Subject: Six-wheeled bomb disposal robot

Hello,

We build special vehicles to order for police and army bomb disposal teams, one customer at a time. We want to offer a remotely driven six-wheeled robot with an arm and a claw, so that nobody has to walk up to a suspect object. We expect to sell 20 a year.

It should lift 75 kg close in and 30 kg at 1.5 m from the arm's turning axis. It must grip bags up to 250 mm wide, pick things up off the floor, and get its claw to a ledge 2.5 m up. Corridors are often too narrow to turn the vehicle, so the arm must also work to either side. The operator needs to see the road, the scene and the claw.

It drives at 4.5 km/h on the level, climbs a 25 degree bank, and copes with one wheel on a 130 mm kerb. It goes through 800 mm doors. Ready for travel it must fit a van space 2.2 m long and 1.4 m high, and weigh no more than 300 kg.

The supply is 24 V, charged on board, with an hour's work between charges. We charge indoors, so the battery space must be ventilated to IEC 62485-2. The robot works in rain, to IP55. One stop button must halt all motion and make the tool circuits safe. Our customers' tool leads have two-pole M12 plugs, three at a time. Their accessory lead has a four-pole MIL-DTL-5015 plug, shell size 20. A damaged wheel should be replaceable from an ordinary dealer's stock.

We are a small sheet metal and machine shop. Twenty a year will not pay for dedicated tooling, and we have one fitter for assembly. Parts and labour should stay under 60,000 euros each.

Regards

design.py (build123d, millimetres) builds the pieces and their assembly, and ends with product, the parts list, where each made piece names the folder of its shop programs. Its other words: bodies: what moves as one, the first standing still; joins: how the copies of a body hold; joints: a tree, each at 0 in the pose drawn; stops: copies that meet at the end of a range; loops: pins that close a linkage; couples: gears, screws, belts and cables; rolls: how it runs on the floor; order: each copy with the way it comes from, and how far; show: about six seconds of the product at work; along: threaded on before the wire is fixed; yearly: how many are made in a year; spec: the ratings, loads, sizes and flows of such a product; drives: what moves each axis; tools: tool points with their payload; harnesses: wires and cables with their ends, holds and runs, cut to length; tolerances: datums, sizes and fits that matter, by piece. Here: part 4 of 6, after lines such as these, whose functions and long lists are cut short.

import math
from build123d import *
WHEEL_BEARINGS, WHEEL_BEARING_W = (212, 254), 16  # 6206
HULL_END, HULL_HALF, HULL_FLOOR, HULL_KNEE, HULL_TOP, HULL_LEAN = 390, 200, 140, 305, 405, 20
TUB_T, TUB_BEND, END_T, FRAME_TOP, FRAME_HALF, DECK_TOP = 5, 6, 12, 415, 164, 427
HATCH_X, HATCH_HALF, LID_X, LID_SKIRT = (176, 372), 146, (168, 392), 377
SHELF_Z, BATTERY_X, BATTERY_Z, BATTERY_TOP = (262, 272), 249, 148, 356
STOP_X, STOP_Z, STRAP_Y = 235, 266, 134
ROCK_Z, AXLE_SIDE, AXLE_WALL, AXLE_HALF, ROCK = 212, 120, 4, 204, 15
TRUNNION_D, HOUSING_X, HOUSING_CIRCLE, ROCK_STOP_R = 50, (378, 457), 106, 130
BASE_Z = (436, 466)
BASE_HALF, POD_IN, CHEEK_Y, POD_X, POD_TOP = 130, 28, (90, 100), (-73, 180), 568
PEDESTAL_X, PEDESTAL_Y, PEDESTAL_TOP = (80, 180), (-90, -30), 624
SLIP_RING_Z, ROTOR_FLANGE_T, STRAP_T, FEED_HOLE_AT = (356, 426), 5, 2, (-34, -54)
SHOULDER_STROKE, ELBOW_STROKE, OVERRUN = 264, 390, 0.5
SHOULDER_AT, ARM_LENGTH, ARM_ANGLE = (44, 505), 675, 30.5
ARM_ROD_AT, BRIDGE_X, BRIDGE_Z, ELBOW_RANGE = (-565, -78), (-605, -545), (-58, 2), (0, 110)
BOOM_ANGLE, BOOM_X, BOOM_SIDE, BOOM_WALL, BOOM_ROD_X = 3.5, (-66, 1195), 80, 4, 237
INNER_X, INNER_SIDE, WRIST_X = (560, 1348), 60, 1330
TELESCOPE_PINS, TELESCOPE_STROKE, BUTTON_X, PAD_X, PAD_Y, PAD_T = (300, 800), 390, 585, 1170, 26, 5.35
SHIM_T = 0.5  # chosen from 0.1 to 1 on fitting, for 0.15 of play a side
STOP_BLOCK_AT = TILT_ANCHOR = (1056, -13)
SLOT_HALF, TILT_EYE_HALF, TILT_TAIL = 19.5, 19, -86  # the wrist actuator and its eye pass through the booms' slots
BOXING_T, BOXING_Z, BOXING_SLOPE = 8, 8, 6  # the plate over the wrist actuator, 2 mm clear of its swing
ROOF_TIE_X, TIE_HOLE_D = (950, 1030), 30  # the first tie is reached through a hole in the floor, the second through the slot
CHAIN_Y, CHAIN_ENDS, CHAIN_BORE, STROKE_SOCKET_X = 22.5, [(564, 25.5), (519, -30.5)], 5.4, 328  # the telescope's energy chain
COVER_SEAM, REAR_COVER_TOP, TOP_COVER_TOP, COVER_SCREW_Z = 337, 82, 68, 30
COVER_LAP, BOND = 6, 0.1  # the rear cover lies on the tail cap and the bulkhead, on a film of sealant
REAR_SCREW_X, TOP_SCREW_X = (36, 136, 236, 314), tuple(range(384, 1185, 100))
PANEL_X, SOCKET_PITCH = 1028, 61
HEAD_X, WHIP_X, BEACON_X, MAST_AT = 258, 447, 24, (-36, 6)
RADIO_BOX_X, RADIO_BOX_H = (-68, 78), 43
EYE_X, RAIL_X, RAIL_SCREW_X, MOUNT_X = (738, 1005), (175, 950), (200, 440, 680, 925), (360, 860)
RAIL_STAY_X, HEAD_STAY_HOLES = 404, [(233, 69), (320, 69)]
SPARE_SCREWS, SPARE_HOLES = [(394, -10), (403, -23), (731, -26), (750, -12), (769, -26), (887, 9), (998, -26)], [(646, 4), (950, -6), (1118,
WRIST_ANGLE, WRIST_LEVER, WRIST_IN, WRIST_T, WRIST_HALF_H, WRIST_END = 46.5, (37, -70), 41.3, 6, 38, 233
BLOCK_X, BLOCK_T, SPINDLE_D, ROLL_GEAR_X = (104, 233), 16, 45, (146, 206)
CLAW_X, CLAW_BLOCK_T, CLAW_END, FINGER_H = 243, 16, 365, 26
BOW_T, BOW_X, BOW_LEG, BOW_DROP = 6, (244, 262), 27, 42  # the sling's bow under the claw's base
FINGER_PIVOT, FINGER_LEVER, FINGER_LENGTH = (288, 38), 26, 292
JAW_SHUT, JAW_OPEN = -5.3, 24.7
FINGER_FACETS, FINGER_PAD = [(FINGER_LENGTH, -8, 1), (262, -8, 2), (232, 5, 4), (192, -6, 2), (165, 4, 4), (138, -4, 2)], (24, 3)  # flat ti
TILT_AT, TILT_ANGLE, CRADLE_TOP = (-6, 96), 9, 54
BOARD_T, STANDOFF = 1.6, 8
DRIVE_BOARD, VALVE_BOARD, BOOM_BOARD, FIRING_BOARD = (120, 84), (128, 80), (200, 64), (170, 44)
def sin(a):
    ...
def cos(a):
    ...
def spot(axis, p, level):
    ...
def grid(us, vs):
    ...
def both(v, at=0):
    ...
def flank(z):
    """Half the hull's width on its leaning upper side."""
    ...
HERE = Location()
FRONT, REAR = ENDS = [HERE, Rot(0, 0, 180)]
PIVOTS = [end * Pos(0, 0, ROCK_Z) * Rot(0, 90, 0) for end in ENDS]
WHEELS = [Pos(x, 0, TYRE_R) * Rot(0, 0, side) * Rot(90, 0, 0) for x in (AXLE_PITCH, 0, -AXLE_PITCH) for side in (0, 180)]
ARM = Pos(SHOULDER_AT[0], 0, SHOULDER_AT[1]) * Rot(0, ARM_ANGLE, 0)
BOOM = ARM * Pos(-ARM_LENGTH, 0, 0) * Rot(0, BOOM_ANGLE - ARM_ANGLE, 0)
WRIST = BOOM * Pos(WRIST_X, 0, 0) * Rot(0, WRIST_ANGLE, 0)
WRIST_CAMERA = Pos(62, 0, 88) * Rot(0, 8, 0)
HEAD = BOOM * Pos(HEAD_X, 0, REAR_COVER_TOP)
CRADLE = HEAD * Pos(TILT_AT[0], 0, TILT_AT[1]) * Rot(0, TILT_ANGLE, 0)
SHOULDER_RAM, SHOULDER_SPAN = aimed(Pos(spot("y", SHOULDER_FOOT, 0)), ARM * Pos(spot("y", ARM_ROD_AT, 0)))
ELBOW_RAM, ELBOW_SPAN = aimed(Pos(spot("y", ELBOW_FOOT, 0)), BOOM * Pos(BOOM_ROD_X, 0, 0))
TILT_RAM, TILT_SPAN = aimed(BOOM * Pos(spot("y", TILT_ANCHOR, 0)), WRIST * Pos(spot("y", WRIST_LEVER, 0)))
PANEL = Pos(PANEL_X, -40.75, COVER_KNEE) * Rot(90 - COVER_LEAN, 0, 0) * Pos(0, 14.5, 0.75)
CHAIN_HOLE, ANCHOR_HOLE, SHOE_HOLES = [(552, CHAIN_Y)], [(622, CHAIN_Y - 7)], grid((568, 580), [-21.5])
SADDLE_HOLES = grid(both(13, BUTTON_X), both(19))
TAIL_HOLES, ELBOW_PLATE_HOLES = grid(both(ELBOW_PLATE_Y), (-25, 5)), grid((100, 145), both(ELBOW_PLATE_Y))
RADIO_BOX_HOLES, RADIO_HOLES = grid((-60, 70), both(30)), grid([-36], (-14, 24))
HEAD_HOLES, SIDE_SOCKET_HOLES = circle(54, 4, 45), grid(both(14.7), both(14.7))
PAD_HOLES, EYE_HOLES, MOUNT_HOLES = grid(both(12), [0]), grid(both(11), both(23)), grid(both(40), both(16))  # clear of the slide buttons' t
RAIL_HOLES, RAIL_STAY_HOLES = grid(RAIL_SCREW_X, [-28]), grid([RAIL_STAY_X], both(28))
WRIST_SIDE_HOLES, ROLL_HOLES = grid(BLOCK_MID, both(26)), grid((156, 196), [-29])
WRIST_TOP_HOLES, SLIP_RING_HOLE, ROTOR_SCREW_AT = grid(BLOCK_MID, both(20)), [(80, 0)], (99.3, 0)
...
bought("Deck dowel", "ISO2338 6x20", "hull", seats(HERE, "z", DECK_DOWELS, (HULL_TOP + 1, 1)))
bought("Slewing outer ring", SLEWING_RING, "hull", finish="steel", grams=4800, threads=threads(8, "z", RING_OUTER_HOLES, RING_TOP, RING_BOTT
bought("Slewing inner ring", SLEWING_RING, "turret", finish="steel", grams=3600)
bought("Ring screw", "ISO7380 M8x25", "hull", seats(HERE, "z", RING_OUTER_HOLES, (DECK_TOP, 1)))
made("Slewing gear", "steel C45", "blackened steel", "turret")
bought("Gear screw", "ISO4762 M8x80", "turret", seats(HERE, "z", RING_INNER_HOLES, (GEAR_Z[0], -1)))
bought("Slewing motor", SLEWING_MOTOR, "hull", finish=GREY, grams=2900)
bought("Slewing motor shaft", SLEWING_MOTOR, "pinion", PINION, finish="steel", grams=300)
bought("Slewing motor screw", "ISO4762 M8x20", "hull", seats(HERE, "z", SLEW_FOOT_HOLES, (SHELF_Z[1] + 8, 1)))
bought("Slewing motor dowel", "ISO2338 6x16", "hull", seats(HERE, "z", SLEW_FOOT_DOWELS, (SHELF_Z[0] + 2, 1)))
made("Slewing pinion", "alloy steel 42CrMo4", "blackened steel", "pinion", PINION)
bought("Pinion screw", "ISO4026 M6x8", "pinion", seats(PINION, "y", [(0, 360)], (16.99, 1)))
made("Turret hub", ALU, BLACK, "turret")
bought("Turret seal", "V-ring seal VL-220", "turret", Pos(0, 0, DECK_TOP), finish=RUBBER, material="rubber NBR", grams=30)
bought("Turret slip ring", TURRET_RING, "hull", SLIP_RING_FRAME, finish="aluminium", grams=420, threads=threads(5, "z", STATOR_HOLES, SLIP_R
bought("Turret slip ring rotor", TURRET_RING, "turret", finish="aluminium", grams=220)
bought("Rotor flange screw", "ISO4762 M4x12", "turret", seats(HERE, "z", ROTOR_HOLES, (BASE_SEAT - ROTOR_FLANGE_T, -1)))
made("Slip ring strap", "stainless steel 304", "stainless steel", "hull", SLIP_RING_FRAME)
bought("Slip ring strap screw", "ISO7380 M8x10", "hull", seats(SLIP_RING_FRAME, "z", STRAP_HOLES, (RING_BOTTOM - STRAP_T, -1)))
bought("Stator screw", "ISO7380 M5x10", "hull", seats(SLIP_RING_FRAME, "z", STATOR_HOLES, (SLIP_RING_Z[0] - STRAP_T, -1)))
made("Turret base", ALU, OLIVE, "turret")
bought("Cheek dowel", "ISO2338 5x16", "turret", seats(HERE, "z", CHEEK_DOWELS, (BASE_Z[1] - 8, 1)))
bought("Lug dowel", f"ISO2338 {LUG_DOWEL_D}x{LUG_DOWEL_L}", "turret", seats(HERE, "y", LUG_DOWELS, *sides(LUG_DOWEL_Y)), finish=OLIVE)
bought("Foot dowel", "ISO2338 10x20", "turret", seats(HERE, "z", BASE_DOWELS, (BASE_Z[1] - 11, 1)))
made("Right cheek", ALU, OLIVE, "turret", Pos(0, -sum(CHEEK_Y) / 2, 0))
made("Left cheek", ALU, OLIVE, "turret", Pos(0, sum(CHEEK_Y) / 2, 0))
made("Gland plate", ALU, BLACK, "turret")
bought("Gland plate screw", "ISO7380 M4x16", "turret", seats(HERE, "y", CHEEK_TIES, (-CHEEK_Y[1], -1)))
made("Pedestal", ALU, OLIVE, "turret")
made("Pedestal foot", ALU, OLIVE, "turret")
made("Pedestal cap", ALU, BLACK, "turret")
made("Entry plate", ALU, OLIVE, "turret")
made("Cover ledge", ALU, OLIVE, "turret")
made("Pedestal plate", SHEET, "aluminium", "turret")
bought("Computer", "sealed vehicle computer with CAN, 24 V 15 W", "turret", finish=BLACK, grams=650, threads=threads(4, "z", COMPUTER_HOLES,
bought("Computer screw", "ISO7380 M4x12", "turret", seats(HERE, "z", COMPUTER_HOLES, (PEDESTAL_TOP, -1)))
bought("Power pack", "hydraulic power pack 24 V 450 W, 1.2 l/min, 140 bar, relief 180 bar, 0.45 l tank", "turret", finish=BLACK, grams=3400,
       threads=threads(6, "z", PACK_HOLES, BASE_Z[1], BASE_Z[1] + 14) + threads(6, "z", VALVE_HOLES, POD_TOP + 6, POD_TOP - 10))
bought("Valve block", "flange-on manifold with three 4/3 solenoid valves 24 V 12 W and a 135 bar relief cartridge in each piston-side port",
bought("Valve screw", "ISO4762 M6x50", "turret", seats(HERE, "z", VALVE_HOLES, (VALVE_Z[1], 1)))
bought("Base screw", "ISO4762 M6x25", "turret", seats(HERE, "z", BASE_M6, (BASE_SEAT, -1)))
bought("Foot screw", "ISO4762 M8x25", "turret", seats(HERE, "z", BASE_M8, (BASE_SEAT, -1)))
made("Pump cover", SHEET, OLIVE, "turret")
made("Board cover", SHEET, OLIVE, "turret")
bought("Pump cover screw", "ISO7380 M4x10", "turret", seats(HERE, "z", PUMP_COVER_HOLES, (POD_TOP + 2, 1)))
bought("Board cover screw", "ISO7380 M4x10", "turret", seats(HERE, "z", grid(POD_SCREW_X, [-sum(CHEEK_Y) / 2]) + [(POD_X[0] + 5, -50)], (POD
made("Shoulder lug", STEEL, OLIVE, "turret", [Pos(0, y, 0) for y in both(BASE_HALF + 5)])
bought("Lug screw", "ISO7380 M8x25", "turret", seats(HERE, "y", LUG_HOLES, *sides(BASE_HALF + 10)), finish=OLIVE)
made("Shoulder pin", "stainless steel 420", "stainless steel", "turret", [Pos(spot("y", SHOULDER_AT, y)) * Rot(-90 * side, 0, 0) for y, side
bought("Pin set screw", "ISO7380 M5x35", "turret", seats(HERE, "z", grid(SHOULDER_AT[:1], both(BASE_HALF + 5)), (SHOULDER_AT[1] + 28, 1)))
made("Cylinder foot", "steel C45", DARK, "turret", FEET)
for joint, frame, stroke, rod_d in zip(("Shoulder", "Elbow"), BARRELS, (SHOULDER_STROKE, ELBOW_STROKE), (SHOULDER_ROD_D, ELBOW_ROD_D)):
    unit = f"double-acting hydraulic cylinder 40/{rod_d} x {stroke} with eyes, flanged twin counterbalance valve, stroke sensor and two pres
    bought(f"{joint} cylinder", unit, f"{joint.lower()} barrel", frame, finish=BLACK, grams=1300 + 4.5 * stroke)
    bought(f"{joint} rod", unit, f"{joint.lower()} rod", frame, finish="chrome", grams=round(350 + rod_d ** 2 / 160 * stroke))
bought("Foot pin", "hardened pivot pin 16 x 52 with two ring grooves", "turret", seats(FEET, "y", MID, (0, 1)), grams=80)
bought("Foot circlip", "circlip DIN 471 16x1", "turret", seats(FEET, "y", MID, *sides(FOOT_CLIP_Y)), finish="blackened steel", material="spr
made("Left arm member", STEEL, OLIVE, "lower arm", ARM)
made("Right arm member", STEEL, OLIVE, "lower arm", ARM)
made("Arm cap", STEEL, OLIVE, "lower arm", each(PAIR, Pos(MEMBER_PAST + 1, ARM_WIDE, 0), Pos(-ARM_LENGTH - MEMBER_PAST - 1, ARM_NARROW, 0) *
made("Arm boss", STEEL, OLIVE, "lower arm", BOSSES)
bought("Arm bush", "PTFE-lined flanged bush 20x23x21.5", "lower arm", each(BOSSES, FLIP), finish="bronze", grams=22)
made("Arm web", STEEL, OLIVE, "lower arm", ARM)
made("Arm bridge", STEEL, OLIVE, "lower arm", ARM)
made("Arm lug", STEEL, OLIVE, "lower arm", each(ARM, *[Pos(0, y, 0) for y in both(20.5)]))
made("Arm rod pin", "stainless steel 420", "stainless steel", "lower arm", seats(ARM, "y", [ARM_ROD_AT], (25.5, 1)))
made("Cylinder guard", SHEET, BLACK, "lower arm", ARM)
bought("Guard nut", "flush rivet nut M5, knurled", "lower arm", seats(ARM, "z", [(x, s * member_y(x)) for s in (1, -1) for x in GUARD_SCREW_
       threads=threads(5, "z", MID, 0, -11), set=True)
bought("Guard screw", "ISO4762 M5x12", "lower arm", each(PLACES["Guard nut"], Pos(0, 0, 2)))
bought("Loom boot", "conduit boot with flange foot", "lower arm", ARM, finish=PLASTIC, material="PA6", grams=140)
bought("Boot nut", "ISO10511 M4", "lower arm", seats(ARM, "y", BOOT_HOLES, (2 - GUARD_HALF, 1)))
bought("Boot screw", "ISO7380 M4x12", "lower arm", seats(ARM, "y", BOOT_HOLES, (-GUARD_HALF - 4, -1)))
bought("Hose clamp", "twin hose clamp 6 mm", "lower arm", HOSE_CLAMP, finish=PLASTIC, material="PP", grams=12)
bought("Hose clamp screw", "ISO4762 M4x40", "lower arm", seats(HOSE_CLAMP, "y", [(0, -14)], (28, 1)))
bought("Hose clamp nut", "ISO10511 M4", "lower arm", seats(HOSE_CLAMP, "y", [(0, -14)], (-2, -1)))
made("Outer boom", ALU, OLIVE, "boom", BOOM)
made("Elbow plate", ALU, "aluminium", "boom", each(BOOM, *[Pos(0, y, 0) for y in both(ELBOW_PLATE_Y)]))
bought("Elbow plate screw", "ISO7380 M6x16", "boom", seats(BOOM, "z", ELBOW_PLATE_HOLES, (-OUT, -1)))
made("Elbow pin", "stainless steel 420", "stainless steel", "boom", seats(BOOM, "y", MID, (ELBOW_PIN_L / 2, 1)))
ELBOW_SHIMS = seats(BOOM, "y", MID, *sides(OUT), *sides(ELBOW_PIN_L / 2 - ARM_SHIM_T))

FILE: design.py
bought("Arm shim", "pack of shim washers DIN 988 20x28", ["turret", "boom", "boom"], seats(HERE, "y", [SHOULDER_AT], *sides(CHEEK_Y[1])) + ELBOW_SHIMS, grams=5)
made("Boom rod pin", "stainless steel 420", "stainless steel", "boom", seats(BOOM, "y", [(BOOM_ROD_X, 0)], (OUT, 1)))
made("Tail cap", SHEET, DARK, "boom", BOOM)
bought("Tail screw", "ISO4762 M5x16", "boom", seats(BOOM, "x", TAIL_HOLES, (BOOM_X[0] - COVER_LAP, -1)))
LOOM_ELBOW = BOOM * Pos(BOOM_X[0] - COVER_LAP, *LOOM_AT) * Rot(-66, 0, 0)
bought("Loom elbow", "swivel conduit elbow gland M20", "boom", LOOM_ELBOW, finish=PLASTIC, material="PA6", grams=45, threads=threads(20, "x", MID, 0, 8, True, 1.5))
bought("Hose grommet", "rubber grommet 9.5 x 14", "boom", seats(BOOM, "x", TAIL_PORTS, (BOOM_X[0] - COVER_LAP, -1)), finish=RUBBER, material="rubber NBR", grams=1)
made("Pad shim", "stainless steel 304", "stainless steel", "boom", each(BOOM, *PADS))
made("Slide pad", "acetal (POM)", PLASTIC, "boom", each(PLACES["Pad shim"], Pos(0, 0, -SHIM_T)))
bought("Pad insert", "INSERT M3x4.5", "boom", seats(PLACES["Slide pad"], "z", PAD_HOLES, (0, 1)), finish="brass")
bought("Pad screw", "ISO7380 M3x8", "boom", seats(PLACES["Pad shim"], "z", PAD_HOLES, (BOOM_WALL, 1)), finish="blackened steel")
made("Stop block", STAINLESS, "stainless steel", "boom", seats(BOOM, "y", [STOP_BLOCK_AT], (-IN, 1), (IN, -1)))
made("Stop block washer", "stainless steel 304", "stainless steel", "boom", seats(BOOM, "y", [STOP_BLOCK_AT], *sides(OUT)))
bought("Stop block bolt", "ISO4017 M5x12", "boom", seats(BOOM, "y", [STOP_BLOCK_AT], *sides(OUT + 3)))
made("Eye bracket", SHEET, DARK, "boom", each(BOOM, *[Pos(x, 0, -OUT) for x in EYE_X]))
bought("Eye screw", "ISO7380 M4x8", "boom", seats(PLACES["Eye bracket"], "z", EYE_HOLES, (-4, -1)))
made("Tool rail", ALU, GREY, "boom", BOOM)
bought("Rail screw", "ISO7380 M4x12", "boom", seats(BOOM, "y", RAIL_HOLES, (OUT + 8, 1)))
made("Rail stay", ALU, GREY, "boom", BOOM)
bought("Rail stay screw", "ISO7380 M4x12", "boom", seats(BOOM, "z", RAIL_STAY_HOLES, (-OUT - 8, -1)))
bought("Blanking screw", "ISO7380 M4x4", "boom", seats(BOOM, "y", SPARE_SCREWS, (-OUT, -1)))
made("Chain anchor", "PA12", PLASTIC, "boom", BOOM)
bought("Chain anchor screw", "ISO7380 M3x8", "boom", seats(BOOM, "z", ANCHOR_HOLE, (OUT + 4, 1)))
bought("Energy chain", "energy chain 7 x 7 inside, bend radius 28, with end brackets", "boom", BOOM, finish=PLASTIC, material="PA6", grams=25, threads=threads(3, "z", CHAIN_HOLE, IN, IN - 5))
bought("Chain screw", "ISO7380 M3x12", "boom", seats(BOOM, "z", CHAIN_HOLE, (OUT + 4, 1)))
made("Tool mount", ALU, GREY, "boom", each(BOOM, *[Pos(x, 0, 0) for x in MOUNT_X]))
bought("Mount screw", "ISO4762 M4x16", "boom", seats(PLACES["Tool mount"], "y", MOUNT_HOLES, (OUT + 12, 1)))
made("Rear cover", SHEET, OLIVE, "boom", BOOM)
made("Cover bulkhead", SHEET, OLIVE, "boom", BOOM)
made("Head stay", SHEET, BLACK, "boom", BOOM * Pos(0, -OUT - 3.1, 0))
bought("Head stay screw", "ISO4762 M6x16", "boom", seats(PLACES["Head stay"], "y", HEAD_STAY_HOLES, (-3, -1)), finish="blackened steel")
bought("Head stay nut", "ISO7040 M6", "boom", seats(PLACES["Head stay"], "y", HEAD_STAY_HOLES, (3, 1)))
bought("Rear cover screw", "ISO7380 M4x8", "boom", seats(BOOM, "y", grid(REAR_SCREW_X, [COVER_SCREW_Z]), *sides(OUT + 3.1)))
made("Top cover", SHEET, OLIVE, "boom", BOOM)
made("Cover nose", SHEET, OLIVE, "boom", BOOM)
bought("Top cover screw", "ISO7380 M4x6", "boom", seats(BOOM, "y", grid(TOP_SCREW_X, [COVER_SCREW_Z]), *sides(OUT + 1.5)))
made("Socket panel", SHEET, BLACK, "boom", BOOM * PANEL)
SOCKETS = each(BOOM * PANEL, *[Pos(k * SOCKET_PITCH, 0, 1.5) for k in (-1, 0, 1)])
bought("Tool socket", "two-pole panel socket M12 with red cap, 24 V", "boom", SOCKETS, finish=RED, grams=14, threads=threads(12, "z", MID, 0, -9.5, True, 1))
bought("Socket nut", "ISO4035 M12x1", "boom", each(SOCKETS, Pos(0, 0, -3) * FLIP))
WHIP = BOOM * Pos(WHIP_X, 0, TOP_COVER_TOP)
bought("Video sender", "video transmitter 24 V 4 W, 50 ohm bulkhead socket", "boom", WHIP, finish="aluminium", grams=40, threads=threads(8, "z", MID, 0, 9, True))
bought("Whip antenna", "whip antenna 186 mm", "boom", WHIP, finish=PLASTIC, grams=25, threads=threads(8, "z", MID, 0, 11))
RADIO_BOX = BOOM * Pos(0, 0, REAR_COVER_TOP)
made("Radio box", ALU, OLIVE, "boom", RADIO_BOX)
bought("Radio box screw", "ISO7380 M4x10", "boom", seats(RADIO_BOX, "z", RADIO_BOX_HOLES, (-3, -1)))
bought("Radio", "radio modem with CAN and an isolated RS-485 port, 24 V 5 W", "boom", RADIO_BOX, finish="aluminium", grams=110,
       threads=threads(3, "z", RADIO_HOLES, RADIO_BOX_H - 5, RADIO_BOX_H - 12) + threads(16, "z", [MAST_AT], RADIO_BOX_H, RADIO_BOX_H + 12, True, 1))
bought("Radio screw", "ISO7380 M3x10", "boom", seats(RADIO_BOX, "z", RADIO_HOLES, (RADIO_BOX_H, 1)))
bought("Mast antenna", "dipole antenna 260 mm with N plug", "boom", RADIO_BOX * Pos(*MAST_AT, RADIO_BOX_H), finish=PLASTIC, grams=110, threads=threads(16, "z", MID, 0, 14, pitch=1))
BEACON = RADIO_BOX * Pos(BEACON_X, 0, RADIO_BOX_H)
bought("Beacon base", "LED beacon 24 V 3 W, red", "boom", BEACON, finish="#4a4f45 plastic", grams=110,
       threads=threads(20, "z", MID, 0, -8, True, 1.5) + threads(66, "z", MID, 38, 44, True, 2))
bought("Beacon lens", "LED beacon 24 V 3 W, red", "boom", BEACON, finish="#e0181e plastic", material="PC", grams=40, threads=threads(66, "z", MID, 38, 46, pitch=2))
SIDE_SOCKET = RADIO_BOX * Pos(spot("y", SIDE_SOCKET_AT, -42)) * Rot(90, 0, 0)
bought("Side socket", "four-pole accessory socket with cap, MS3102 shell 20", "boom", SIDE_SOCKET, finish=BLACK, grams=55)
bought("Side socket screw", "ISO4762 M3x8", "boom", seats(SIDE_SOCKET, "z", SIDE_SOCKET_HOLES, (3, 1)))
KEY_SWITCH = RADIO_BOX * Pos(spot("y", KEY_SWITCH_AT, 42)) * Rot(-90, 0, 0)
bought("Key switch", "sealed key switch 12 mm, 24 V 1 A, key free only when off", "boom", KEY_SWITCH, grams=15, threads=threads(12, "z", MID, 0, -13, True, 1))
bought("Key switch nut", "ISO4035 M12x1", "boom", KEY_SWITCH * Pos(0, 0, -6) * FLIP)
made("Type plate", SHEET, "aluminium", "boom", RADIO_BOX)

# Camera head
PAN_TILT = "sealed pan-tilt unit, with a worm-geared DC motor 24 V 6 W, limit switches and a 360 degree magnetic angle sensor on each axis"
bought("Pan base", PAN_TILT, "boom", HEAD, finish=BLACK, grams=200, threads=threads(4, "z", HEAD_HOLES, 0, 8))
bought("Pan tilt body", PAN_TILT, "pan head", HEAD, finish=BLACK, grams=1100)
bought("Tilt shaft", PAN_TILT, "cradle", CRADLE, finish=BLACK, grams=150, threads=threads(4, "y", CRADLE_HOLES, 47, 40.2) + threads(4, "y", CRADLE_HOLES, -47, -40.2))
bought("Pan base screw", "ISO7380 M4x10", "boom", seats(HEAD, "z", HEAD_HOLES, (-3, -1)))
made("Camera cradle", SHEET, BLACK, "cradle", CRADLE)
bought("Cradle screw", "ISO7380 M4x8", "cradle", seats(CRADLE, "y", CRADLE_HOLES, *sides(50)))
bought("Zoom camera", "sealed zoom camera 24 V 6 W with lamp outlet", "cradle", CRADLE, finish=BLACK, grams=550, threads=threads(4, "z", ZOOM_HOLES, CRADLE_TOP, CRADLE_TOP + 9))
bought("Lamp", "LED spot lamp 24 V 6 W", "cradle", CRADLE, finish=BLACK, grams=180, threads=threads(4, "z", LAMP_HOLES, CRADLE_TOP, CRADLE_TOP + 9))
bought("Camera screw", "ISO7380 M4x10", "cradle", seats(CRADLE, "z", ZOOM_HOLES + LAMP_HOLES, (CRADLE_TOP - 3, -1)))

# Telescope
TELESCOPE, TELESCOPE_RAM = "double-acting hydraulic cylinder 25/14 x 390 with holding valves, feed pipes and stroke sensor", BOOM * Pos(TELESCOPE_PINS[0], 0, 0)
made("Inner boom", ALU, OLIVE, "inner boom", BOOM)
made("Yoke plate", ALU, OLIVE, "inner boom", each(BOOM, *[Pos(0, y, 0) for y in both(INNER_SIDE / 2 + 5)]))
made("Boxing plate", ALU, OLIVE, "inner boom", BOOM * Pos(TILT_ANCHOR[0], 0, BOXING_Z) * Rot(0, BOXING_SLOPE, 0))
made("Tail saddle", ALU, "aluminium", "inner boom", BOOM)
bought("Saddle screw", "ISO7380 M4x12", "inner boom", seats(BOOM, "y", SADDLE_HOLES, (-INNER_SIDE / 2, -1)))
made("Chain shoe", "PA12", PLASTIC, "inner boom", BOOM)
bought("Chain shoe insert", "INSERT M3x4.5", "inner boom", seats(BOOM, "y", SHOE_HOLES, (INNER_SIDE / 2 - BOOM_WALL, 1)), finish="brass")
bought("Chain shoe screw", "ISO7380 M3x8", "inner boom", seats(BOOM, "y", SHOE_HOLES, (INNER_SIDE / 2, 1)))
bought("Button shim", "shim washer 20 x 26 x 0.5", "inner boom", each(BOOM, *[Pos(BUTTON_X, 0, 0) * Rot(90 * k, 0, 0) * Pos(0, 0, INNER_SIDE / 2) for k in range(4)]), grams=1)
made("Slide button", "acetal (POM)", PLASTIC, "inner boom", each(PLACES["Button shim"], Pos(0, 0, SHIM_T)))
bought("Telescope cylinder", TELESCOPE, "boom", TELESCOPE_RAM, finish=BLACK, grams=1400)
bought("Telescope rod", TELESCOPE, "inner boom", TELESCOPE_RAM, finish="chrome", grams=620)
bought("Telescope base pin", "ISO2338 12x70", "boom", seats(TELESCOPE_RAM, "y", MID, (-35, 1)))  # captive between the boom's walls
bought("Inner boom pin", "heavy coiled pin ISO 8748 12x60", "inner boom", seats(BOOM, "y", [(TELESCOPE_PINS[1], 0), TILT_ANCHOR], (-INNER_SIDE / 2, 1)),
       material="spring steel", grams=33)  # 12.5 across when free, drawn as fitted
made("Rod spacer", "acetal (POM)", PLASTIC, "inner boom", seats(BOOM, "y", [(TELESCOPE_PINS[1], 0)], *sides(12.2)))
made("Anchor spacer", "acetal (POM)", PLASTIC, "inner boom", seats(BOOM, "y", [TILT_ANCHOR], *sides(TILT_EYE_HALF + 0.2)))
bought("Wrist bush", "PTFE-lined flanged bush 16x18x12", "inner boom", seats(WRIST, "y", MID, *sides(OUT)), finish="bronze", grams=7)
WRIST_GLAND = BOOM * Pos(*WRIST_GLAND_AT, INNER_SIDE / 2) * Rot(0, 0, WRIST_GLAND_TURN)
bought("Wrist gland", "swivel elbow cable gland M16", "inner boom", WRIST_GLAND, finish=DARK, grams=35, threads=threads(16, "z", MID, 0, -4, True, 1.5))
WRIST_ACTUATOR = "roller screw actuator 24 V 70 W, 6 kN at 6 mm/s, 135 stroke, with no-back brake, end switches and potentiometer"  # built to order
bought("Wrist actuator", WRIST_ACTUATOR, "wrist barrel", TILT_RAM, finish=BLACK, grams=1000)
bought("Wrist rod", WRIST_ACTUATOR, "wrist rod", TILT_RAM, finish="blackened steel", grams=250)

# Wrist
ROLL_UNIT, SLIP_RING = "DC motor 24 V 70 W with hollow-shaft worm gear 500:1 and slip clutch", "capsule slip ring, two ways, 5 A"
BLOCKS = each(WRIST, Pos(BLOCK_X[0], 0, 0), Pos(BLOCK_X[1], 0, 0) * Rot(0, 0, 180))
made("Wrist plate", ALU, DARK, "wrist", each(WRIST, *[Pos(0, y, 0) for y in both(WRIST_IN + WRIST_T / 2)]))
made("Wrist pin", "stainless steel 420", "stainless steel", "wrist", seats(WRIST, "y", [(0, 0), WRIST_LEVER], (WRIST_IN + WRIST_T, 1)))
made("Lever spacer", "acetal (POM)", PLASTIC, "wrist", seats(WRIST, "y", [WRIST_LEVER], *sides(12.2)))
made("Bearing block", ALU, DARK, "wrist", BLOCKS)
bought("Wrist screw", "ISO7380 M5x12", "wrist", seats(WRIST, "y", WRIST_SIDE_HOLES + ROLL_HOLES, *sides(WRIST_IN + WRIST_T)))
made("Wrist top cover", SHEET, DARK, "wrist", WRIST * Pos(0, 0, WRIST_HALF_H))
made("Wrist bottom cover", SHEET, DARK, "wrist", WRIST * Pos(0, 0, -WRIST_HALF_H))
bought("Wrist cover screw", "ISO7380 M4x10", "wrist", seats(WRIST, "z", WRIST_TOP_HOLES + SLIP_RING_HOLE, (WRIST_HALF_H + 3, 1)))
bought("Bottom cover screw", "ISO7380 M4x10", "wrist", seats(WRIST, "z", WRIST_TOP_HOLES[:2], (-WRIST_HALF_H - 3, -1)))
bought("Roll bearing outer", "ball bearing 6809-2RS", "wrist", each(BLOCKS, Rot(0, 90, 0)), finish="steel", grams=25)
bought("Roll bearing inner", "ball bearing 6809-2RS", "claw", PLACES["Roll bearing outer"], finish="steel", grams=15)
bought("Roll motor", ROLL_UNIT, "wrist", WRIST, finish=BLACK, grams=1300, threads=threads(5, "y", ROLL_HOLES, WRIST_IN, WRIST_IN - 9) + threads(5, "y", ROLL_HOLES, -WRIST_IN, 9 - WRIST_IN))
bought("Roll motor sleeve", ROLL_UNIT, "claw", WRIST, finish="steel", grams=300)
bought("Slip ring", SLIP_RING, "wrist", WRIST, finish=PLASTIC, grams=25, threads=threads(4, "z", SLIP_RING_HOLE, WRIST_HALF_H, WRIST_HALF_H - 9))
bought("Slip ring rotor", SLIP_RING, "claw", WRIST, finish=PLASTIC, grams=15)
bought("Rotor screw", "ISO4026 M3x4", "claw", seats(WRIST, "z", [ROTOR_SCREW_AT], (21.95, 1)))
made("Camera bracket", SHEET, BLACK, "wrist", WRIST)
bought("Bracket nut", "self-clinching nut S-M4-3, knurled", "wrist", seats(WRIST, "z", BRACKET_HOLES, (WRIST_HALF_H, -1)), grams=1, threads=threads(4, "z", MID, -2.2, 2))
bought("Bracket screw", "ISO7380 M4x8", "wrist", seats(WRIST, "z", BRACKET_HOLES, (WRIST_HALF_H + 6, 1)))
CLAW_CAMERA = WRIST * WRIST_CAMERA
bought("Wrist camera", "sealed colour camera with lamp, 24 V 8 W", "wrist", CLAW_CAMERA, finish=BLACK, grams=600,
       threads=threads(4, "z", HOOD_HOLES, 76, 68) + threads(4, "y", CAMERA_FOOT_HOLES, 30, 21) + threads(4, "y", CAMERA_FOOT_HOLES, -30, -21))
bought("Wrist camera screw", "ISO7380 M4x10", "wrist", seats(CLAW_CAMERA, "y", CAMERA_FOOT_HOLES, *sides(33)))
made("Camera hood", SHEET, BLACK, "wrist", CLAW_CAMERA)
bought("Hood screw", "ISO7380 M4x8", "wrist", seats(CLAW_CAMERA, "z", HOOD_HOLES, (78, 1)), finish="blackened steel")

# Claw
JAW_ACTUATOR = "self-locking screw actuator 24 V 30 W, 6 kN at 1.2 mm/s, 15 stroke, with end switches"  # built to order
FINGERS = [WRIST * turn * Pos(*FINGER_PIVOT) for turn in (HERE, FLIP)]
made("Spindle", STAINLESS, "stainless steel", "claw", WRIST)
bought("Spindle key", "parallel key DIN 6885-3 A 8x5x32", "claw", WRIST * Pos(sum(ROLL_GEAR_X) / 2, 0, 20), finish="steel", grams=9)
bought("Spindle circlip", "circlip DIN 471 45x1.75", "claw", seats(WRIST, "x", MID, (BLOCK_X[0], -1)), finish="blackened steel", material="spring steel", grams=7, flexible=True)
made("Claw block", ALU, DARK, "claw", WRIST)

bought("Claw block screw", "ISO4762 M5x25", "claw", seats(WRIST, "x", SPINDLE_HOLES, (CLAW_X + CLAW_BLOCK_T, 1)))
made("Claw plate", ALU, DARK, "claw", each(WRIST, *[Pos(0, 0, z) for z in both(FINGER_H / 2 + 3.2)]))
bought("Claw plate screw", "ISO7380 M5x16", "claw", seats(WRIST, "z", CLAW_HOLES, (FINGER_H / 2 + 6.2, 1)) + seats(WRIST, "z", CLAW_HOLES[1:3], (-FINGER_H / 2 - 6.2, -1)))
made("Sling bow", STEEL, DARK, "claw", WRIST)
bought("Sling bow screw", "ISO4762 M5x20", "claw", seats(WRIST, "z", CLAW_HOLES[::3], (-FINGER_H / 2 - 6.2 - BOW_T, -1)))
bought("Finger pin", "hardened pivot pin 10 x 45 with two ring grooves", "claw", FINGERS, grams=27)
bought("Finger clip", "DIN6799 8", "claw", seats(FINGERS, "z", MID, *sides(CLIP_Z)), finish="blackened steel", flexible=True)
bought("Jaw actuator", JAW_ACTUATOR, "claw", WRIST, finish="steel", grams=420, threads=threads(20, "x", MID, CLAW_X, CLAW_X + 14, True, 1.5))
bought("Jaw rod", JAW_ACTUATOR, "crosshead", WRIST, finish="steel", grams=50, threads=threads(8, "x", MID, CROSSHEAD_BACK, CROSSHEAD_BACK + 9, True))
made("Crosshead", "phosphor bronze", "bronze", "crosshead", WRIST * Pos(FINGER_PIVOT[0], 0, 0))
made("Finger", "aluminium 7075-T6", "#8e8c8c paint", ["left finger", "right finger"], FINGERS)
FACET_SEATS = [Plane((a + b) / 2, x_dir=b - a, z_dir=Vector(0, 0, 1).cross(b - a)).location
               for a, b in ((Vector(*p[:2]), Vector(*q[:2])) for p, q in zip(FINGER_FACETS, FINGER_FACETS[1:]))]
made("Finger pad", "rubber NBR", "#5a5a5c rubber", ["left finger", "right finger"], each(FINGERS, *FACET_SEATS))

# What keeps the headed pins in
PIN_ENDS = [place * Pos(0, 0, -length) * FLIP for name, length in (("Arm rod pin", ARM_PIN_L), ("Boom rod pin", BOOM_PIN_L), ("Wrist pin", WRIST_PIN_L)) for place in PLACES[name]]
bought("Pin washer", "washer ISO 7093 M8", ["lower arm", "boom", "wrist", "wrist"], PIN_ENDS, finish="stainless steel", grams=6)
bought("Pin bolt", "ISO4017 M8x16", ["lower arm", "boom", "wrist", "wrist"], each(PIN_ENDS, Pos(0, 0, 2)))
bought("Elbow washer", "washer ISO 7093 M10", "boom", seats(BOOM, "y", MID, (-ELBOW_PIN_L / 2, -1)), finish="stainless steel", grams=12)
bought("Elbow bolt", "ISO4017 M10x16", "boom", each(PLACES["Elbow washer"], Pos(0, 0, 2.5)))

# Boards
LIFT = Pos(0, 0, STANDOFF)
BOARD_SEATS = [(f, DRIVE_BOARD) for f in each(ENDS, WALL_BOARD) + SHELF_BOARDS] + [(POD_BOARD, VALVE_BOARD)]
BOARD_SEATS += [(BOOM * Pos(BOOM_BOARD_X, 0, OUT), BOOM_BOARD), (BOOM * Pos(FIRING_BOARD_X, 0, OUT), FIRING_BOARD)]
BOARD_BODIES = 4 * ["hull"] + ["turret", "boom", "boom"]
made("Drive board", "FR4", "green", "hull", [f * LIFT for f, _ in BOARD_SEATS[:4]])
made("Valve board", "FR4", "green", "turret", BOARD_SEATS[4][0] * LIFT)
made("Boom board", "FR4", "green", "boom", BOARD_SEATS[5][0] * LIFT)
made("Firing board", "FR4", "green", "boom", BOARD_SEATS[6][0] * LIFT)
bought("Standoff", "hexagon standoff M3x8, male and female", BOARD_BODIES, [f * Pos(*p) for f, size in BOARD_SEATS for p in board_holes(size)], finish="brass", grams=2,
       threads=threads(3, "z", MID, 0, -5, True) + threads(3, "z", MID, STANDOFF, 2))
bought("Board rest", "self-adhesive board support post 10 x 8", "boom", BOARD_SEATS[5][0] * Pos(-20, 8) * FLIP, finish=PLASTIC, material="PA6", grams=1)
bought("Board screw", "ISO7380 M3x6", BOARD_BODIES, each(PLACES["Standoff"], Pos(0, 0, STANDOFF + BOARD_T)))

# Cable holders
GLAND = dict(finish=PLASTIC, material="PA6", grams=8, threads=threads(16, "z", MID, 0, -6, True, 1.5))
bought("Pump gland", "cable gland M16 with a two-hole seal", "turret", seats(HERE, "y", ENTRY_GLANDS[:1], (-POD_IN - 2, 1)), **GLAND)
bought("Pod gland", "cable gland M16, 3 to 7 mm", "turret", seats(HERE, "x", [SENSOR_GLAND_AT], (POD_X[0], -1)) + seats(HERE, "x", [PEDESTAL_WAY_AT], (PEDESTAL_X[1], 1))
       + seats(HERE, "y", ENTRY_GLANDS[1:], (-POD_IN - 2, 1)), **GLAND)
bought("Cable gland", "conduit gland M16", ["turret", "boom"], seats(HERE, "x", [POD_GLAND_AT], (POD_X[0], -1)) + seats(RADIO_BOX, "x", [HEAD_GLAND_AT], (RADIO_BOX_X[1], 1)), **GLAND)
bought("Loom socket", "eight-pole panel socket M17, 14 A, with M16 spigot", "turret", seats(HERE, "x", [LOOM_SOCKET_AT], (PEDESTAL_X[0], -1)), finish=BLACK, grams=25, threads=GLAND["threads"])
GROMMET = dict(finish=RUBBER, material="rubber EPDM", grams=7)
bought("Motor grommet", "split rubber grommet 30 x 12", [*ROCKERS, "hull"], each(PIVOTS, Pos(0, 0, 484)) + [Pos(*MOTOR_GROMMET_AT, SHELF_Z[1])], **GROMMET)
bought("Turret grommet", "split rubber grommet 30 x 10", "turret", Pos(*FEED_HOLE_AT, BASE_Z[1]), **GROMMET)
bought("Sensor grommet", "sealing sleeve grommet 15 x 2, IP67", "boom", BOOM * Pos(STROKE_SOCKET_X, 0, OUT), **GROMMET | {"grams": 1})


def on_face(frame, point, normal, along=(1, 0, 0)):
    return frame * Plane(point, x_dir=along, z_dir=normal).location


def on_flank(x, side, z):
    return "hull", "Hull tub-1", on_face(HERE, (x, side * (flank(z) - TUB_T / cos(HULL_LEAN)), z), (0, -side * cos(HULL_LEAN), -sin(HULL_LEAN)))


MOUNTS = {  # body, the copy that it sticks to, and its place
    "link 1": on_flank(-70, 1, 356), "link 2": on_flank(70, 1, 356), "isolator": on_flank(-260, -1, 322), "stop": on_flank(-STOP_X, 1, 379),
    "middle power": on_flank(50, 1, 325), "front power": on_flank(STOP_X, 1, 325), "rear power": on_flank(-STOP_X, 1, 325),
    "front bus": on_flank(STOP_X, -1, 345), "rear bus": on_flank(-STOP_X, -1, 356), "slewing bus": on_flank(-STOP_X, 1, 352),
    "charging": ("hull", "Hull tub-1", on_face(HERE, (-STOP_X, HULL_HALF - TUB_T, 292), (0, -1, 0))), "minus": ("hull", "Shelf-1", Pos(-10, -42, SHELF_Z[1])),
    "charging plus": ("hull", "Top frame-1", on_face(HERE, (12 - HATCH_X[0], 35, HULL_TOP), (0, 0, -1), (0, 1, 0))),
    **{f"boom {k + 1}": ("boom", "Outer boom-1", BOOM * Pos(x, y, OUT)) for k, (x, y) in enumerate(((330, -22), (480, -22), (630, -22), (646, CHAIN_Y), (370, 0), (510, 0), (640, 0)))},
    "inner 1": ("inner boom", "Inner boom-1", on_face(BOOM, (INNER_X[0] + 60, INNER_SIDE / 2 - BOOM_WALL, -16), (0, -1, 0))),
    **{name: ("inner boom", "Inner boom-1", BOOM * Pos(x, 16, INNER_SIDE / 2 - BOOM_WALL) * FLIP) for name, x in zip(("inner 2", "inner 3"), ROOF_TIE_X)},
    "head": ("boom", "Rear cover-1", on_face(HEAD, (-122, -OUT - 3.1, -20), (0, -1, 0), (0.15, 0, -1))),
    "wrist": ("wrist", "Wrist plate-1", on_face(WRIST, (10, -WRIST_IN - WRIST_T, 52), (0, -1, 0), (0.6, 0, 1)))}
bought("Tie mount", "self-adhesive cable tie mount 19 x 19", [m[0] for m in MOUNTS.values()], [m[2] for m in MOUNTS.values()], finish=PLASTIC, material="PA6", grams=1)
bought("Tie post", "cable tie standoff 38 mm, M4", "hull", [on_face(end, (HULL_END - END_T, 0, TIE_POST_Z), (-1, 0, 0), (0, 0, 1)) for end in ENDS], finish=PLASTIC, material="PA6", grams=4,
       threads=threads(4, "z", MID, 0, -6, True))


# ---------------------------------------------------------------- joints and drives

def at(frame, *p):
    return [round(c, 3) for c in (frame * Pos(*(p or (0, 0, 0)))).position]


def way(frame, *v):
    return [round(c, 6) for c in ((frame * Pos(*v)).position - frame.position).normalized()]


def joint(name, on, moves, frame, axis, span=None, kind="hinge", **more):
    return {"name": name, "type": kind, "on": on, "moves": moves, "at": at(frame), "axis": way(frame, *axis), **({"range": list(span)} if span else {}), **more}


def drive(name, fixed, moving, rated, peak, speed, **more):
    return {"joint": name, "by": [fixed, moving], "rated": rated, "peak": peak, "speed": speed, "brake": True, **more}


PX, NX, PY, NY, PZ, NZ = (1, 0, 0), (-1, 0, 0), (0, 1, 0), (0, -1, 0), (0, 0, 1), (0, 0, -1)
JAW_TRAVEL = [round(FINGER_LEVER * sin(a), 2) for a in (JAW_SHUT, JAW_OPEN)]
JOINTS = [
    *[joint(f"{body} rock", "hull", body, pivot * Pos(0, 0, sum(HOUSING_X) / 2), PZ, both(ROCK), holds_by="load") for body, pivot in zip(ROCKERS, PIVOTS)],  # passive: they follow rough ground
    *[joint(name, CARRIERS[k // 2], name, WHEELS[k] * Pos(0, 0, WHEEL_BEARINGS[1]), PZ if k % 2 else NZ) for k, name in enumerate(WHEEL_NAMES)],
    joint("turret", "hull", "turret", Pos(0, 0, HULL_TOP), PZ, both(220)),
    joint("pinion", "hull", "pinion", PINION * Pos(0, 0, 330), PZ),
    joint("shoulder", "turret", "lower arm", ARM, PY, (0, 110), after={"elbow": 90}),  # the boom's cylinder stands on the turret: at 110 the elbow is open by 78 or more
    joint("elbow", "lower arm", "boom", BOOM, NY, ELBOW_RANGE),
    joint("shoulder barrel", "turret", "shoulder barrel", SHOULDER_RAM, PY),
    joint("shoulder rod", "shoulder barrel", "shoulder rod", SHOULDER_RAM, PX, (-OVERRUN, SHOULDER_STROKE - OVERRUN), "slide"),
    joint("elbow barrel", "turret", "elbow barrel", ELBOW_RAM, PY),
    joint("elbow rod", "elbow barrel", "elbow rod", ELBOW_RAM, PX, (-OVERRUN, ELBOW_STROKE - OVERRUN), "slide"),
    joint("telescope", "boom", "inner boom", TELESCOPE_RAM, PX, (0, TELESCOPE_STROKE), "slide"),
    joint("wrist", "inner boom", "wrist", WRIST, NY, (-40, 70)),  # all that the push rod gives
    joint("wrist barrel", "inner boom", "wrist barrel", TILT_RAM, PY),
    joint("wrist rod", "wrist barrel", "wrist rod", TILT_RAM, PX, (-50, 85), "slide"),
    joint("claw roll", "wrist", "claw", WRIST * Pos(ROLL_GEAR_X[0], 0, 0), PX),
    joint("jaws", "claw", "crosshead", WRIST * Pos(CLAW_X, 0, 0), PX, JAW_TRAVEL, "slide"),
    *[joint(body, "claw", body, frame, PZ, (JAW_SHUT, JAW_OPEN)) for body, frame in zip(("left finger", "right finger"), FINGERS)],
    joint("camera pan", "boom", "pan head", HEAD * Pos(0, 0, 36), PZ, both(170)),
    joint("camera tilt", "pan head", "cradle", CRADLE, NY, (TILT_ANGLE - 60, TILT_ANGLE + 60)),
]
LOOPS = [{"between": [rod_body, link], "at": at(frame, span, 0, 0), "axis": PY} for rod_body, link, frame, span in (
    ("shoulder rod", "lower arm", SHOULDER_RAM, SHOULDER_SPAN), ("elbow rod", "boom", ELBOW_RAM, ELBOW_SPAN), ("wrist rod", "wrist", TILT_RAM, TILT_SPAN))]
LOOPS += [{"between": ["crosshead", body], "type": "slot", "at": at(frame, 0, -FINGER_LEVER, 0), "axis": way(frame, *PZ), "along": PY}
          for body, frame in zip(("left finger", "right finger"), FINGERS)]
DRIVES = [  # only the wheels have switched brakes: the other axes are held by valves, worms, screws or a no-back
    *[drive(name, f"Wheel motor-{k + 1}", f"Wheel motor output-{k + 1}", 65, 120, 305) for k, name in enumerate(WHEEL_NAMES)],  # 20 A, and 37 A for two seconds; 4 km/h at this torque, 4.5 on the level
    drive("turret", "Slewing motor-1", "Slewing motor shaft-1", 300, 440, 12),  # 0.52 N m through 300:1 at 40%, and 5:1
    drive("shoulder", "Shoulder cylinder-1", "Shoulder rod-1", 1160, 1490, 7),  # rod side at 140 and 180 bar, on the shortest lever of 88 mm
    drive("elbow", "Elbow cylinder-1", "Elbow rod-1", 1550, 2000, 5, **{"with": "shoulder"}),  # the piston side lifts, at 105 and 135 bar on the shortest lever of 119 mm
    drive("telescope", "Telescope cylinder-1", "Telescope rod-1", 4700, 6000, 30),
    drive("wrist", "Wrist actuator-1", "Wrist rod-1", 250, 270, 5),  # 6 kN on the shortest lever of 42 mm; 360 N m with the claw level
    drive("claw roll", "Roll motor-1", "Roll motor sleeve-1", 30, 35, 36),  # 0.19 N m through 500:1 at 35%
    drive("jaws", "Jaw actuator-1", "Jaw rod-1", 6000, 7200, 1.2),  # 510 N a finger at the tool point and 280 N at the tip pads, which hold 390 N at a friction of 0.7
    drive("camera pan", "Pan base-1", "Pan tilt body-1", 3, 6, 30),
    drive("camera tilt", "Pan tilt body-1", "Tilt shaft-1", 3, 6, 30),
]


# ---------------------------------------------------------------- joins and order of assembly

def names(name, part=0, parts=1):
    """The names of a piece's copies, or of one of several equal shares of them."""
    count = len(PLACES[name]) // parts
    return [f"{name}-{part * count + k + 1}" for k in range(count)]


def joined(name, other, how):
    return [[copy, names(other)[k * len(PLACES[other]) // len(PLACES[name])], how] for k, copy in enumerate(names(name))]


JOINS = [pair for how, pairs in {
    "weld": [  # TIG on aluminium, MAG on steel
        ("Front wall", "Hull tub"), ("Rear wall", "Hull tub"), ("Shelf", "Hull tub"), ("Top frame", "Hull tub"), ("Front wall", "Top frame"), ("Rear wall", "Top frame"),
        ("Hub pad", "Hull tub"), ("Battery tray", "Hull tub"), ("Axle flange", "Axle tube"), ("Trunnion plate", "Axle tube"), ("Trunnion", "Trunnion plate"),
        ("Rock pin", "Trunnion plate"), ("Pedestal foot", "Pedestal"), ("Pedestal cap", "Pedestal"), ("Entry plate", "Pedestal"),
        ("Arm lug", "Arm bridge"), ("Yoke plate", "Inner boom"), ("Boxing plate", "Inner boom"), ("Cover bulkhead", "Top cover"), ("Cover ledge", "Pedestal"),
        ("Cover nose", "Top cover"), ("Latch keeper", "Hull lid"), ("Lid rib", "Hull lid")],
    "press": [
        ("Trunnion bush", "Trunnion housing"), ("Trunnion seal", "Trunnion"), ("Turret seal", "Turret hub"), ("Hub seal", "Hub carrier"), ("Wheel bearing inner", "Hub shaft"),
        ("Tyre", "Rim"), ("Arm bush", "Arm boss"), ("Wrist bush", "Yoke plate"), ("Slide button", "Inner boom"), ("Inner boom pin", "Inner boom"),
        ("Hose grommet", "Tail cap"), ("Roll bearing inner", "Spindle"), ("Elbow plate", "Telescope base pin"), ("Turret grommet", "Turret base"), ("Sensor grommet", "Outer boom"),
        ("Deck dowel", "Top frame"), ("Slewing motor dowel", "Shelf"), ("Cheek dowel", "Turret base"), ("Lug dowel", "Turret base"), ("Foot dowel", "Turret base"),
        ("Bracket nut", "Wrist top cover"), ("Pad insert", "Slide pad"), ("Chain shoe insert", "Chain shoe")],  # these are clinched and heat-set
    "glue": [("Lid gasket", "Top frame"), ("Battery pad", "Battery strap"), ("Board rest", "Outer boom"), ("Finger pad", "Finger"), ("Type plate", "Radio box"),
             ("Pedestal plate", "Pedestal"), ("Tail saddle", "Inner boom")],
    "clamp": [("Foot circlip", "Foot pin"),  # its free bore of 14.7 springs onto the groove
              ("Latch", "Latch keeper")],  # hooked over and drawn past centre, by a loop of adjustable length
}.items() for name, other in pairs for pair in joined(name, other, how)]
JOINS += [[copy, f"{side} arm member-1", "weld"] for k, side in enumerate(("Left", "Right")) for copy in names("Arm cap", k, 2) + names("Arm boss", k, 2) + ["Arm web-1", "Arm bridge-1"]]
JOINS += [[hook, rib, "weld"] for k, rib in enumerate(names("Lid rib")[::2]) for hook in names("Lid hook", k, 2)]
JOINS += [[nut, f"{side} arm member-1", "stake"] for k, side in enumerate(("Left", "Right")) for nut in names("Guard nut", k, 2)]
JOINS += [[copy, seat, "glue"] for copy, seat in (  # flange sealant, which carries no load and parts for service
    *zip(names("Trunnion housing"), ("Front wall-1", "Rear wall-1")), ("Isolator-1", "Rear wall-1"), ("Deck-1", "Top frame-1"), ("Turret hub-1", "Turret base-1"),
    *zip(names("Hub carrier"), names("Axle flange", 0, 2) + names("Hub pad") + names("Axle flange", 1, 2)), ("Camera stalk-1", "Front axle lid-1"), ("Drive camera-1", "Camera stalk-1"),
    ("Right cheek-1", "Turret base-1"), ("Gland plate-1", "Turret base-1"), ("Pedestal-1", "Turret base-1"), ("Entry plate-1", "Turret base-1"), ("Pedestal-1", "Right cheek-1"),
    ("Board cover-1", "Right cheek-1"), ("Board cover-1", "Gland plate-1"), ("Board cover-1", "Entry plate-1"), ("Board cover-1", "Cover ledge-1"),
    ("Board cover-1", "Pedestal-1"), ("Board cover-1", "Turret base-1"), ("Gland plate-1", "Right cheek-1"), ("Gland plate-1", "Entry plate-1"),
    ("Tail cap-1", "Outer boom-1"), ("Top cover-1", "Outer boom-1"), ("Rear cover-1", "Outer boom-1"), ("Radio box-1", "Rear cover-1"), ("Pan base-1", "Rear cover-1"),
    ("Rear cover-1", "Tail cap-1"), ("Rear cover-1", "Cover bulkhead-1"), ("Rear cover-1", "Top cover-1"), ("Cover nose-1", "Outer boom-1"), ("Chain anchor-1", "Outer boom-1"), ("Socket panel-1", "Top cover-1"),
    *[(stop, "Hull tub-1") for stop in names("Battery stop")])]
JOINS += [[grommet, seat, "press"] for grommet, seat in zip(names("Motor grommet"), names("Trunnion") + names("Shelf"))]
JOINS += [[mount, host, "glue"] for mount, (_, host, _) in zip(names("Tie mount"), MOUNTS.values())]


def put(copies, side=PZ, travel=70, frame=None, **more):
    """Steps that bring copies in from one side, which is given in their own frame or in the frame named."""
    steps = {}
    for copy in names(copies) if isinstance(copies, str) and copies in PLACES else [copies] if isinstance(copies, str) else copies:
        name, _, number = copy.rpartition("-")
        own = PLACES[name][int(number) - 1] if frame is None else frame
        steps.setdefault(tuple(way(own, *side)), []).append(copy)
    return [{"put": some, "from": list(direction), "travel": travel, **more} for direction, some in steps.items()]


def fit(*things):
    """Screws, pins and rings, each along its own axis."""
    return [step for thing in things for step in put(thing)]


def group(name, steps, frame, side, travel):
    return [{"group": name, "steps": steps}, {"put": ["@" + name], "from": way(frame, *side), "travel": travel}]


def mounts_on(*hosts, out=None):
    """Tie mounts; those in a hollow piece come in along the move named."""
    steps = put([mount for mount, (_, host, _) in zip(names("Tie mount"), MOUNTS.values()) if host in hosts], PZ, 12)
    return [{"put": step["put"], "path": [[out[0] * c for c in step["from"]], out[1]]} for step in steps] if out else steps


def spacers_from_below(name, ahead=0):
    """A pair that comes up through the inner boom's floor, so far ahead of its pin; grease holds it until the pin is in."""
    along = [[ahead * c for c in way(BOOM, *PX)]] if ahead else []
    return [{"put": [spacer], "path": [*along, [0, -y, 0], [INNER_SIDE * c for c in way(BOOM, *NZ)]]} for spacer, y in zip(names(name), both(TILT_EYE_HALF))]


def wheel_unit(k):
    my, wheel, name = lambda name: names(name, k, 6), WHEELS[k], WHEEL_NAMES[k]
    bearing = lambda n: put([my("Wheel bearing inner")[n], my("Wheel bearing outer")[n]], NZ, 130)
    shaft = [*put(my("Hub shaft")), *bearing(1), *put(my("Inner spacer"), NZ, 120), *put(my("Outer spacer"), NZ, 120), *bearing(0), *fit(my("Shaft nut"), my("Drive key"))]
    return group(name + " unit", [
        *put(my("Hub carrier")), *group(name + " shaft", shaft, wheel, NZ, 160), *put(my("Hub seal"), PZ, 90), *put(my("Wheel motor") + my("Wheel motor output"), NZ),
        *fit(my("Motor screw"), my("Hub key"))], wheel, PZ, 220) + [
        *fit(my("Carrier screw")), *group(name + " hub", fit(my("Wheel hub"), my("Wheel stud")), wheel, PZ, 70), *fit(my("Hub washer"), my("Hub nut"))]


def road_wheel(k):
    my = lambda name: names(name, k, 6)
    return group(WHEEL_NAMES[k], [*put(my("Rim") + my("Tyre valve")), *put(my("Tyre"), PZ, 110)], WHEELS[k], PZ, 120) + fit(my("Wheel nut"))


def rocking_axle(k):
    my = lambda name: names(name, k, 2)
    lid = put("Rear axle lid") if k else group("front axle lid", fit("Front axle lid", "Camera stalk", "Drive camera", "Stalk screw"), HERE, PZ, 40)
    return [*group(ROCKERS[k] + " housing", fit(my("Trunnion housing"), my("Trunnion bush")), PIVOTS[k], PZ, 40), *fit(my("Housing screw"), my("Rock buffer")),
            *group(ROCKERS[k], [*put(my("Trunnion plate")), *fit(my("Rock pin")), *put(my("Trunnion"), NZ), *put(my("Axle tube"), PX), *fit(my("Axle flange")),
                                *put(my("Axle face plate"), PX), *fit(my("Face plate screw")),
                                *put(my("Trunnion seal"), NZ, 120), *put(f"Motor grommet-{k + 1}", PZ, 30), *wheel_unit(4 * k), *wheel_unit(4 * k + 1)], PIVOTS[k], PZ, 130),
            *put(my("Thrust washer"), PZ, 25), *put(my("Trunnion nut"), PZ, 25)], [*fit(my("Axle gasket"), my("Gasket stop")), *lid, *fit(my("Axle lid screw"))]


def board(k, copy):
    return [*put(names("Standoff", k, len(BOARD_SEATS)), PZ, 15), *put(copy, PZ, 30), *put(names("Board screw", k, len(BOARD_SEATS)), PZ, 25)]


def hull_lid(k):
    return [{"group": f"lid {k + 1}", "steps": [*fit(f"Hull lid-{k + 1}", names("Latch keeper", k, 2)), *put(names("Lid rib", k, 2), NZ), *put(names("Lid hook", k, 2), NZ)]},
            {"put": [f"@lid {k + 1}"], "path": [at(ENDS[k], 9, 0, 0), [0, 0, 14], at(ENDS[k], 85, 0, 0), [0, 0, 30], at(ENDS[k], 200, 0, 0)]}]


HULL_STEPS = [
    *put("Hull tub"), *put("Battery tray", PZ, 300), *put("Shelf", PX, 600), *put("Front wall", PX), *put("Rear wall", PX), *fit("Top frame", "Hub pad"),
    *mounts_on("Hull tub-1", "Shelf-1", out=(70, [0, 0, 250])), *mounts_on("Top frame-1", out=(12, [-50, 0, 0])), *fit("Motor grommet-3", "Deck dowel", "Hull vent"),
    *wheel_unit(2), *wheel_unit(3), *rocking_axle(0)[0], *rocking_axle(1)[0], *fit("Tie post"), *[step for k in range(4) for step in board(k, f"Drive board-{k + 1}")],
    *group("slewing motor", [*put(["Slewing motor-1", "Slewing motor shaft-1"]), *fit("Slewing pinion", "Pinion screw")], HERE, PZ, 0)[:1],
    {"put": ["@slewing motor"], "path": [[0, 0, 4], [150, -30, 0], [0, 0, 200]]},
    *fit("Slewing motor dowel", "Slewing motor screw", "Isolator", "Isolator screw", "Stop button", "Stop button nut", "Charging socket", "Contactor", "Fuse box", "Switchgear screw"),
    *put("Battery stop", (0, -1, 1.2), 300), *fit("Stop washer", "Stop bolt"), *put("Battery", PZ, 300),
    *[step for k in (1, 2) for step in group(f"strap {k}", [*put(f"Battery strap-{k}"), *put(f"Battery pad-{k}", NZ, 90)], HERE, PZ, 150)], *fit("Strap screw", "Main fuse"), *put("Terminal nut", PZ, 14)]


def ram(k, joint):
    steps = [*put(f"Cylinder foot-{k + 1}"), *put([f"{joint} cylinder-1", f"{joint} rod-1"], PX), *fit(f"Foot pin-{k + 1}", names("Foot circlip", k, 2))]
    return group(f"{joint.lower()} ram", steps, HERE, PZ, 250)


TURRET_STEPS = [
    *put("Turret base"), *fit("Cheek dowel", "Lug dowel", "Foot dowel", "Turret grommet"), *put(["Turret slip ring rotor-1", "Turret slip ring-1"], NZ), *put("Rotor flange screw", PZ, 110),
    *group("right cheek", [*put("Right cheek"), *board(4, "Valve board-1"), *put("Gland plate", PY), *fit("Gland plate screw-1", "Cable gland-1", "Pod gland-1")], HERE, PZ, 40),
    *group("pedestal", [*put("Pedestal"), *put("Pedestal foot", NZ), *put("Entry plate", NX), *put("Cover ledge", NX), *put("Pedestal plate", NY),
                        *fit("Pedestal cap", "Computer", "Computer screw", "Loom socket", "Pump gland", "Pod gland-2", "Pod gland-3")], HERE, PZ, 120),
    *fit("Gland plate screw-2", "Left cheek"), *put("Power pack", PZ, 130), *ram(0, "Shoulder"), *ram(1, "Elbow"),
    *fit("Base screw", "Foot screw"), *put("Pump cover", PZ, 250), *fit("Pump cover screw", "Valve block", "Valve screw"),
    *put("Board cover", NX, 170), *put("Board cover screw", PZ, 15), *put("Turret hub", NZ, 100), *put("Turret seal", NZ, 100),
    *group("deck", [*put(["Slewing outer ring-1", "Slewing inner ring-1"]), *fit("Deck", "Ring screw")], HERE, NZ, 90), *put("Slewing gear", NZ), *put("Gear screw", PZ, 100),
    *put("Slip ring strap", NZ), *fit("Stator screw", "Slip ring strap screw")]
ARM_STEPS = [
    *put("Arm bridge"), *put("Arm lug", NZ), *put("Left arm member", PY), *put("Right arm member", NY), *put("Arm cap", PX), *fit("Arm boss", "Arm web", "Arm bush", "Guard nut")]
TELESCOPE_STEPS = [
    *put("Inner boom"), *put("Boxing plate", PX, 320), *put("Yoke plate", PZ), *mounts_on("Inner boom-1", out=(20, [520 * c for c in way(BOOM, *NX)])),
    *group("shoe", fit("Chain shoe", "Chain shoe insert"), BOOM, NX, 70), *fit("Chain shoe screw"), *put("Energy chain", PY),
    *fit("Wrist bush", "Button shim", "Slide button", "Wrist gland"), *put("Tail saddle", NX, 100), *fit("Saddle screw"), *put(["Telescope cylinder-1", "Telescope rod-1"], NX, 300),
    *spacers_from_below("Rod spacer", ROOF_TIE_X[0] - TELESCOPE_PINS[1]), *fit("Inner boom pin-1"),
    *spacers_from_below("Anchor spacer"), *put(["Wrist actuator-1", "Wrist rod-1"], PX, 400), *fit("Inner boom pin-2"),
    *put("Elbow plate-1", NY), *put("Elbow plate-2", PY), *put("Telescope base pin", PZ, 90)]
RUN_OUT = {copy: [200 * c for c in way(BOOM, *PX)] for body in ("inner boom", "wrist barrel", "wrist rod") for copy in BODIES[body]}


def slide_pad(k):
    built, fitted = group(f"pad {k + 1}", fit(*[names(name, k, len(PADS)) for name in ("Slide pad", "Pad insert", "Pad shim")]), BOOM, PX, 60)
    return built, fitted | {"aside": RUN_OUT}


BOOM_STEPS = [
    *put("Outer boom"), *group("telescope", TELESCOPE_STEPS, BOOM, PX, 1300), *fit("Elbow plate screw"), *put("Stop block", PX, 170, BOOM, aside=RUN_OUT), *fit("Stop block washer", "Stop block bolt"),
    *[step for k in range(len(PADS)) for step in slide_pad(k)], *fit("Pad screw"), *put("Tail cap", NX), *fit("Tail screw", "Hose grommet"), *put("Loom elbow", NX), *put("Eye bracket", NZ), *fit("Eye screw"),
    *put("Tool rail", PY), *put("Tool mount", PY), *put("Rail stay", NZ), *fit("Rail screw", "Mount screw", "Rail stay screw", "Blanking screw", "Chain anchor", "Chain anchor screw", "Chain screw"),
    *mounts_on("Outer boom-1"), *put("Board rest", NZ), *board(5, "Boom board-1"), *fit("Sensor grommet"), *board(6, "Firing board-1")]
CLAW_STEPS = [
    *put("Claw block"), *put(["Jaw actuator-1", "Jaw rod-1"], NX), *put("Spindle", NX, 130), *fit("Claw block screw"), *put("Crosshead", PX),
    *[step for k, frame in enumerate(FINGERS) for step in group(f"finger {k + 1}", [*put(f"Finger-{k + 1}"), *put(names("Finger pad", k, 2), PZ, 20)], frame, PY, 70)],
    *put("Claw plate-1", NZ), *fit("Claw plate-2", "Claw plate screw", "Finger pin"), *put("Finger clip", NX, 16),
    *put("Sling bow", NZ), *fit("Sling bow screw")]
WRIST_STEPS = [
    *CLAW_STEPS, *put(["Roll bearing inner-2", "Roll bearing outer-2"], NX, 150, WRIST), *put("Bearing block-2", NX, 150, WRIST), *fit("Spindle key"),
    *put(["Roll motor-1", "Roll motor sleeve-1"], NX, 130), *group("rear block", [*put("Bearing block-1"), *put("Wrist bottom cover", NZ), *fit("Bottom cover screw")], WRIST, NX, 90),
    *put(["Roll bearing inner-1", "Roll bearing outer-1"], NX, 40, WRIST),
    *fit("Spindle circlip"), *put(["Slip ring-1", "Slip ring rotor-1"], NX), *fit("Rotor screw"), *put("Wrist plate-1", NY), *put("Wrist plate-2", PY), *fit("Wrist screw"), *mounts_on("Wrist plate-1")]
